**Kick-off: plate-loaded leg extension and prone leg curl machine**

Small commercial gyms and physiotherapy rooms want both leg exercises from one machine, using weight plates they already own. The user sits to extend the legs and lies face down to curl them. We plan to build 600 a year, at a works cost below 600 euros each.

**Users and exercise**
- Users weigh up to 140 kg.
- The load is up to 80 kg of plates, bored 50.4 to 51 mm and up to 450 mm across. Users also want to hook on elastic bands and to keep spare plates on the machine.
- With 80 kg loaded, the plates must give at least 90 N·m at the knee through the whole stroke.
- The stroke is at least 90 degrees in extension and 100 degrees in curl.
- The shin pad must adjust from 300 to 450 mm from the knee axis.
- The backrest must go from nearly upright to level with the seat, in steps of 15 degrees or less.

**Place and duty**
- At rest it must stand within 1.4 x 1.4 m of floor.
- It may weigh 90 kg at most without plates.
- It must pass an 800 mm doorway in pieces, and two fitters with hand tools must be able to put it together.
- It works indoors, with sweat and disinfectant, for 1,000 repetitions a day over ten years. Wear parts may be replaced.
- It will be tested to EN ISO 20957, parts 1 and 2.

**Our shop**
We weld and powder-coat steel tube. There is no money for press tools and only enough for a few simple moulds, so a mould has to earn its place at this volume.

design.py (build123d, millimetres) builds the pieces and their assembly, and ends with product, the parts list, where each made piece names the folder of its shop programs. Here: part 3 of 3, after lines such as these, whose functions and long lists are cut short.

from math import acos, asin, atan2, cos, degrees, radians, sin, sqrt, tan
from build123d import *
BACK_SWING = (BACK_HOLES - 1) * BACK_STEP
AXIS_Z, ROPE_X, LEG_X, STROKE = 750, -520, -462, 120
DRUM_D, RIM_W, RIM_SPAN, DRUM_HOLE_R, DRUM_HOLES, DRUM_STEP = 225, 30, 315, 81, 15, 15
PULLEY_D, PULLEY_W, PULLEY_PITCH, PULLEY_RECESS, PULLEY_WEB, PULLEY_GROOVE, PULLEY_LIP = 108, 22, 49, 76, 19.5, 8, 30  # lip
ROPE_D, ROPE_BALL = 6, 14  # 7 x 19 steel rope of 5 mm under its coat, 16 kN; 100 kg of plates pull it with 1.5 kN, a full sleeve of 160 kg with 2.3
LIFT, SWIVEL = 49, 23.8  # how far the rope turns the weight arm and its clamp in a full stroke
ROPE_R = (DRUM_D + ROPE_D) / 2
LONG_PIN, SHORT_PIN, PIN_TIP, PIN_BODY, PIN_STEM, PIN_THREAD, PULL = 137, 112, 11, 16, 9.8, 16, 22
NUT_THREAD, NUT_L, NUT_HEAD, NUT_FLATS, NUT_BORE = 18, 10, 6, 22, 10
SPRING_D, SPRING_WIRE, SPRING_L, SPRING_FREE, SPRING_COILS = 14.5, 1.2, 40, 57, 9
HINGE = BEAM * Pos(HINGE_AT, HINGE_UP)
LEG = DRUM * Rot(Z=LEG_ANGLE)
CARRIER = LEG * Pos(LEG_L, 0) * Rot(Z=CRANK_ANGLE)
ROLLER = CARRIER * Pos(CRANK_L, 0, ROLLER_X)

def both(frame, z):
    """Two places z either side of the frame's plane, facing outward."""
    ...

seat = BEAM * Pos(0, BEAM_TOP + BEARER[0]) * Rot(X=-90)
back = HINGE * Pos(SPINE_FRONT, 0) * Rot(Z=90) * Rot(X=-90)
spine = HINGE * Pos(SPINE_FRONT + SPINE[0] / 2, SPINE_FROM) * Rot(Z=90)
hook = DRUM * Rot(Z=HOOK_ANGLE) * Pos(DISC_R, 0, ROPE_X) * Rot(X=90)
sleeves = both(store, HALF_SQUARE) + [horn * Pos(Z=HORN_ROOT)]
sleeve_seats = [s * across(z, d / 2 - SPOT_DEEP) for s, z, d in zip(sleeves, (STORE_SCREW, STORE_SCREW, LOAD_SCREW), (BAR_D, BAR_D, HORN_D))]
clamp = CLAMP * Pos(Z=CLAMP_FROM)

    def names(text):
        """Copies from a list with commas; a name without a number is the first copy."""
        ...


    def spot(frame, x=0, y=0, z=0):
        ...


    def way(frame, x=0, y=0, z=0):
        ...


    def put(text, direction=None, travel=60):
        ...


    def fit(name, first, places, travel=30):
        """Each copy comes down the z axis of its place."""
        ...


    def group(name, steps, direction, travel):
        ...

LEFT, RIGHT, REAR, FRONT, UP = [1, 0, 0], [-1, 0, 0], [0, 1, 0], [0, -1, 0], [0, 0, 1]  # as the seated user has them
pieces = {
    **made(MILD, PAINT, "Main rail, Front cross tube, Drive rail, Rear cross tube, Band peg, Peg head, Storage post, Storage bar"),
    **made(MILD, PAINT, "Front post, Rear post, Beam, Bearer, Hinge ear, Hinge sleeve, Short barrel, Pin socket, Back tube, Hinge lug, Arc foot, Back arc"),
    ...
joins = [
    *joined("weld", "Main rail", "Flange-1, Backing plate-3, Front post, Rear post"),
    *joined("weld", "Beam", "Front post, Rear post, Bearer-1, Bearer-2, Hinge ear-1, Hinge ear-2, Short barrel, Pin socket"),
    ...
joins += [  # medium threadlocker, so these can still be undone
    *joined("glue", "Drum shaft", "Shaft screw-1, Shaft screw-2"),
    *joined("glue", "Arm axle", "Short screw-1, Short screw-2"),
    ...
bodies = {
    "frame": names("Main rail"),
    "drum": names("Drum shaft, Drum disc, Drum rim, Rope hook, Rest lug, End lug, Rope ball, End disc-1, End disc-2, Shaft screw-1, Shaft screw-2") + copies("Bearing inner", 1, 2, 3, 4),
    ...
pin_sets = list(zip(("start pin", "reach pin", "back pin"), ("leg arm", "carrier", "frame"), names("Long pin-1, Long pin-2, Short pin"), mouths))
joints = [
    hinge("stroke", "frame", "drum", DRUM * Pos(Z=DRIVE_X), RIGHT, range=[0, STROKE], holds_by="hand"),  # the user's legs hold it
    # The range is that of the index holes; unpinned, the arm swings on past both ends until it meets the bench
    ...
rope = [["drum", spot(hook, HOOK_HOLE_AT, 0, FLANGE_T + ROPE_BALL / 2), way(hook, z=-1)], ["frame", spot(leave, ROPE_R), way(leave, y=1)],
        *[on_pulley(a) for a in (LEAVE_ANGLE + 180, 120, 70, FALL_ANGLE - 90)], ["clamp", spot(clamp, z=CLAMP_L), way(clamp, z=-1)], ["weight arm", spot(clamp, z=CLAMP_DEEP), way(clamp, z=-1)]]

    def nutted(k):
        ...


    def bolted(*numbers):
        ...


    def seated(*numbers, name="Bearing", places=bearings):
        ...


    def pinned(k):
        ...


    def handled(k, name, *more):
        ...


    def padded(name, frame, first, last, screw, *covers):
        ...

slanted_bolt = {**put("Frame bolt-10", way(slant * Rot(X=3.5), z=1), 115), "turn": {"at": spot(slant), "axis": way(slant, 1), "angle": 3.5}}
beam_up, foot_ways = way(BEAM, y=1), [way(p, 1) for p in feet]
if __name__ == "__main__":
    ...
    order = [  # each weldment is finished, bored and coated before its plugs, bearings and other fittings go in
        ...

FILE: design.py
        put("End disc-1", RIGHT), put("Shaft screw-1", RIGHT),
        *group("leg arm", [put("Leg tube"), put("Hub-2", way(LEG, -1)), put("Long barrel-1, Pivot sleeve", LEFT, 100), put("Index plate", LEFT), put("Square plug-3", way(LEG, 1)), *seated(3, 4),
                           put("Pivot bush-1", LEFT), put("Pivot bush-2", RIGHT), put("Face disc", LEFT), put("Trim screw-1, Trim screw-2, Trim screw-3", LEFT)], LEFT, 100),
        put("End disc-2", LEFT), put("Shaft screw-2", LEFT), *pinned(1),
        *group("carrier", [
            put("Crank"), put("Stub axle", way(CARRIER, -1)), put("Roller bar", way(CARRIER, 1)), put("Long barrel-2", LEFT, 100), put("Bar collar", LEFT, 540), put("Bar nut", LEFT), put("Bar plug", RIGHT), *pinned(2),
            *group("roller", [put("Roller core"), put("Roller foam", LEFT, 520), *fit("Roller cover", 1, both(ROLLER, 0)), *fit("Roller bush", 1, both(ROLLER, 0))], LEFT, 540),  # the foam is moulded on its core, not slid on
            put("Roller washer", LEFT), put("Shaft screw-3", LEFT)], LEFT, 100),
        put("Large washer-3", RIGHT, 10), put("Short screw-3", RIGHT, 22),
        *group("pulley", [put("Pulley"), put("Pulley bearing inner, Pulley bearing outer", RIGHT), put("Circlip", RIGHT)], LEFT, 60), put("Pulley spacer", LEFT), put("Pulley guard", LEFT), put("Washer-31", LEFT), put("Pulley screw", LEFT),
        *group("clamp", [  # the clamp is threaded on the rope before the ferrule is swaged
            put("Rope clamp"), put("Rope ferrule", way(clamp, z=-1)), *group("rod end", [put("Rod end body, Rod end ball"), put("Jam nut", way(clamp, z=1), 30)], way(clamp, z=-1), 30)], LEFT, 60),
        put("Shoulder screw", LEFT), put("Rope ball", way(hook, z=1), 20), put("Rope screw-1, Rope screw-2", LEFT, 15),
        {"group": "backrest", "steps": [put("Back tube"), put("Hinge lug-1", LEFT), put("Hinge lug-2", RIGHT), put("Arc foot", way(HINGE, 1)), put("Back arc", way(HINGE, 1)),
                                        put("Back plug-1", way(spine, -1), 100), put("Back plug-2", way(spine, 1)), put("Arc trim", LEFT), put("Trim screw-4, Trim screw-5, Trim screw-6", LEFT)]},
        put("@backrest", beam_up, 200), *bolted(15), put("Bumper-2", LEFT), put("Bumper screw-2", LEFT), *pinned(3),
        *handled(1, "Low handle-1", put("Washer-10", LEFT), slanted_bolt), *handled(2, "Low handle-2"), *nutted(10), *bolted(9),
        *handled(3, "Left handle"), *handled(4, "Right handle"), *bolted(11, 12),
        *padded("Back", back, 5, 6, "Back screw", "Back cover"), *padded("Seat", seat, 1, 4, "Pad screw", "Seat cover", "Nose cover"),
        *fit("Storage sleeve", 1, sleeves[:2], 180), *fit("Load sleeve", 1, sleeves[2:], 310), *fit("Sleeve screw", 1, sleeve_seats),
    ]

    def repetition(sweep):
        return [{"move": {"stroke": angle, "sheave": angle * ROPE_R / PULLEY_PITCH}, "seconds": 1.2} for angle in (sweep, 0)]

    product = {
        "name": "Plate-loaded leg extension and prone leg curl bench",
        "yearly": 600,
        "pieces": pieces,
        "bodies": bodies,
        "joins": joins,
        "joints": joints,
        "stops": [
            {"joint": "stroke", "at": 0, "between": names("Rest lug, Stop ring")},
            {"joint": "stroke", "at": STROKE, "between": names("End lug, Stop ring")},
            {"joint": "lift", "at": 0, "between": names("Weight tube, Buffer")},
            {"joint": "recline", "at": 0, "between": names("Bumper-2, Beam")},
            {"joint": "recline", "at": BACK_SWING, "between": names("Back tube, Bumper-1")},
            *[{"joint": pin, "at": end, "between": [copy, f"Guide nut-{k}"]} for k, (pin, _, stem, _) in enumerate(pin_sets, 1) for end, copy in ((0, f"Knob-{k}"), (PULL, stem))],
        ],
        "couples": [  # mean ratios: the arm rises 0.49 of the drum's turn at the start and 0.36 at the end
            {"follows": "lift", "drive": "stroke", "ratio": LIFT / STROKE, "cable": True},
            {"follows": "swivel", "drive": "stroke", "ratio": SWIVEL / STROKE, "cable": True},
        ],
        "springs": [{"copy": f"Pin spring-{k}", "from": [on, spot(m, z=-NUT_L)], "to": [pin, spot(m, z=-NUT_L - SPRING_L)]} for k, (pin, on, _, m) in enumerate(pin_sets, 1)],
        "cables": [{"d": ROPE_D, "finish": "black plastic", "through": rope}],
        "order": order,
        "show": [
            *repetition(90),
            {"move": {"back pin": PULL, "start pin": PULL}, "seconds": 0.3}, {"move": {"recline": BACK_SWING, "start": 6 * DRUM_STEP}, "seconds": 1.2},
            {"move": {"back pin": 0, "start pin": 0}, "seconds": 0.3}, *repetition(110),
        ],
        "carries": [{"on": names("Seat cover"), "newtons": 1570}, {"on": names("Load sleeve"), "newtons": 980}],
        "seat": "Seat cover-1",
        "spec": {
            "size": [1230, 1254, None],
            "work": [{"drive": "stroke", "by": "foot", "out": "lift", "travel": LIFT}],
            "loads": [{"on": "Roller foam-1", "newtons": 400, "way": FRONT}, {"on": "Back cover-1", "newtons": 600, "way": way(back, z=-1)}],
        },
    }
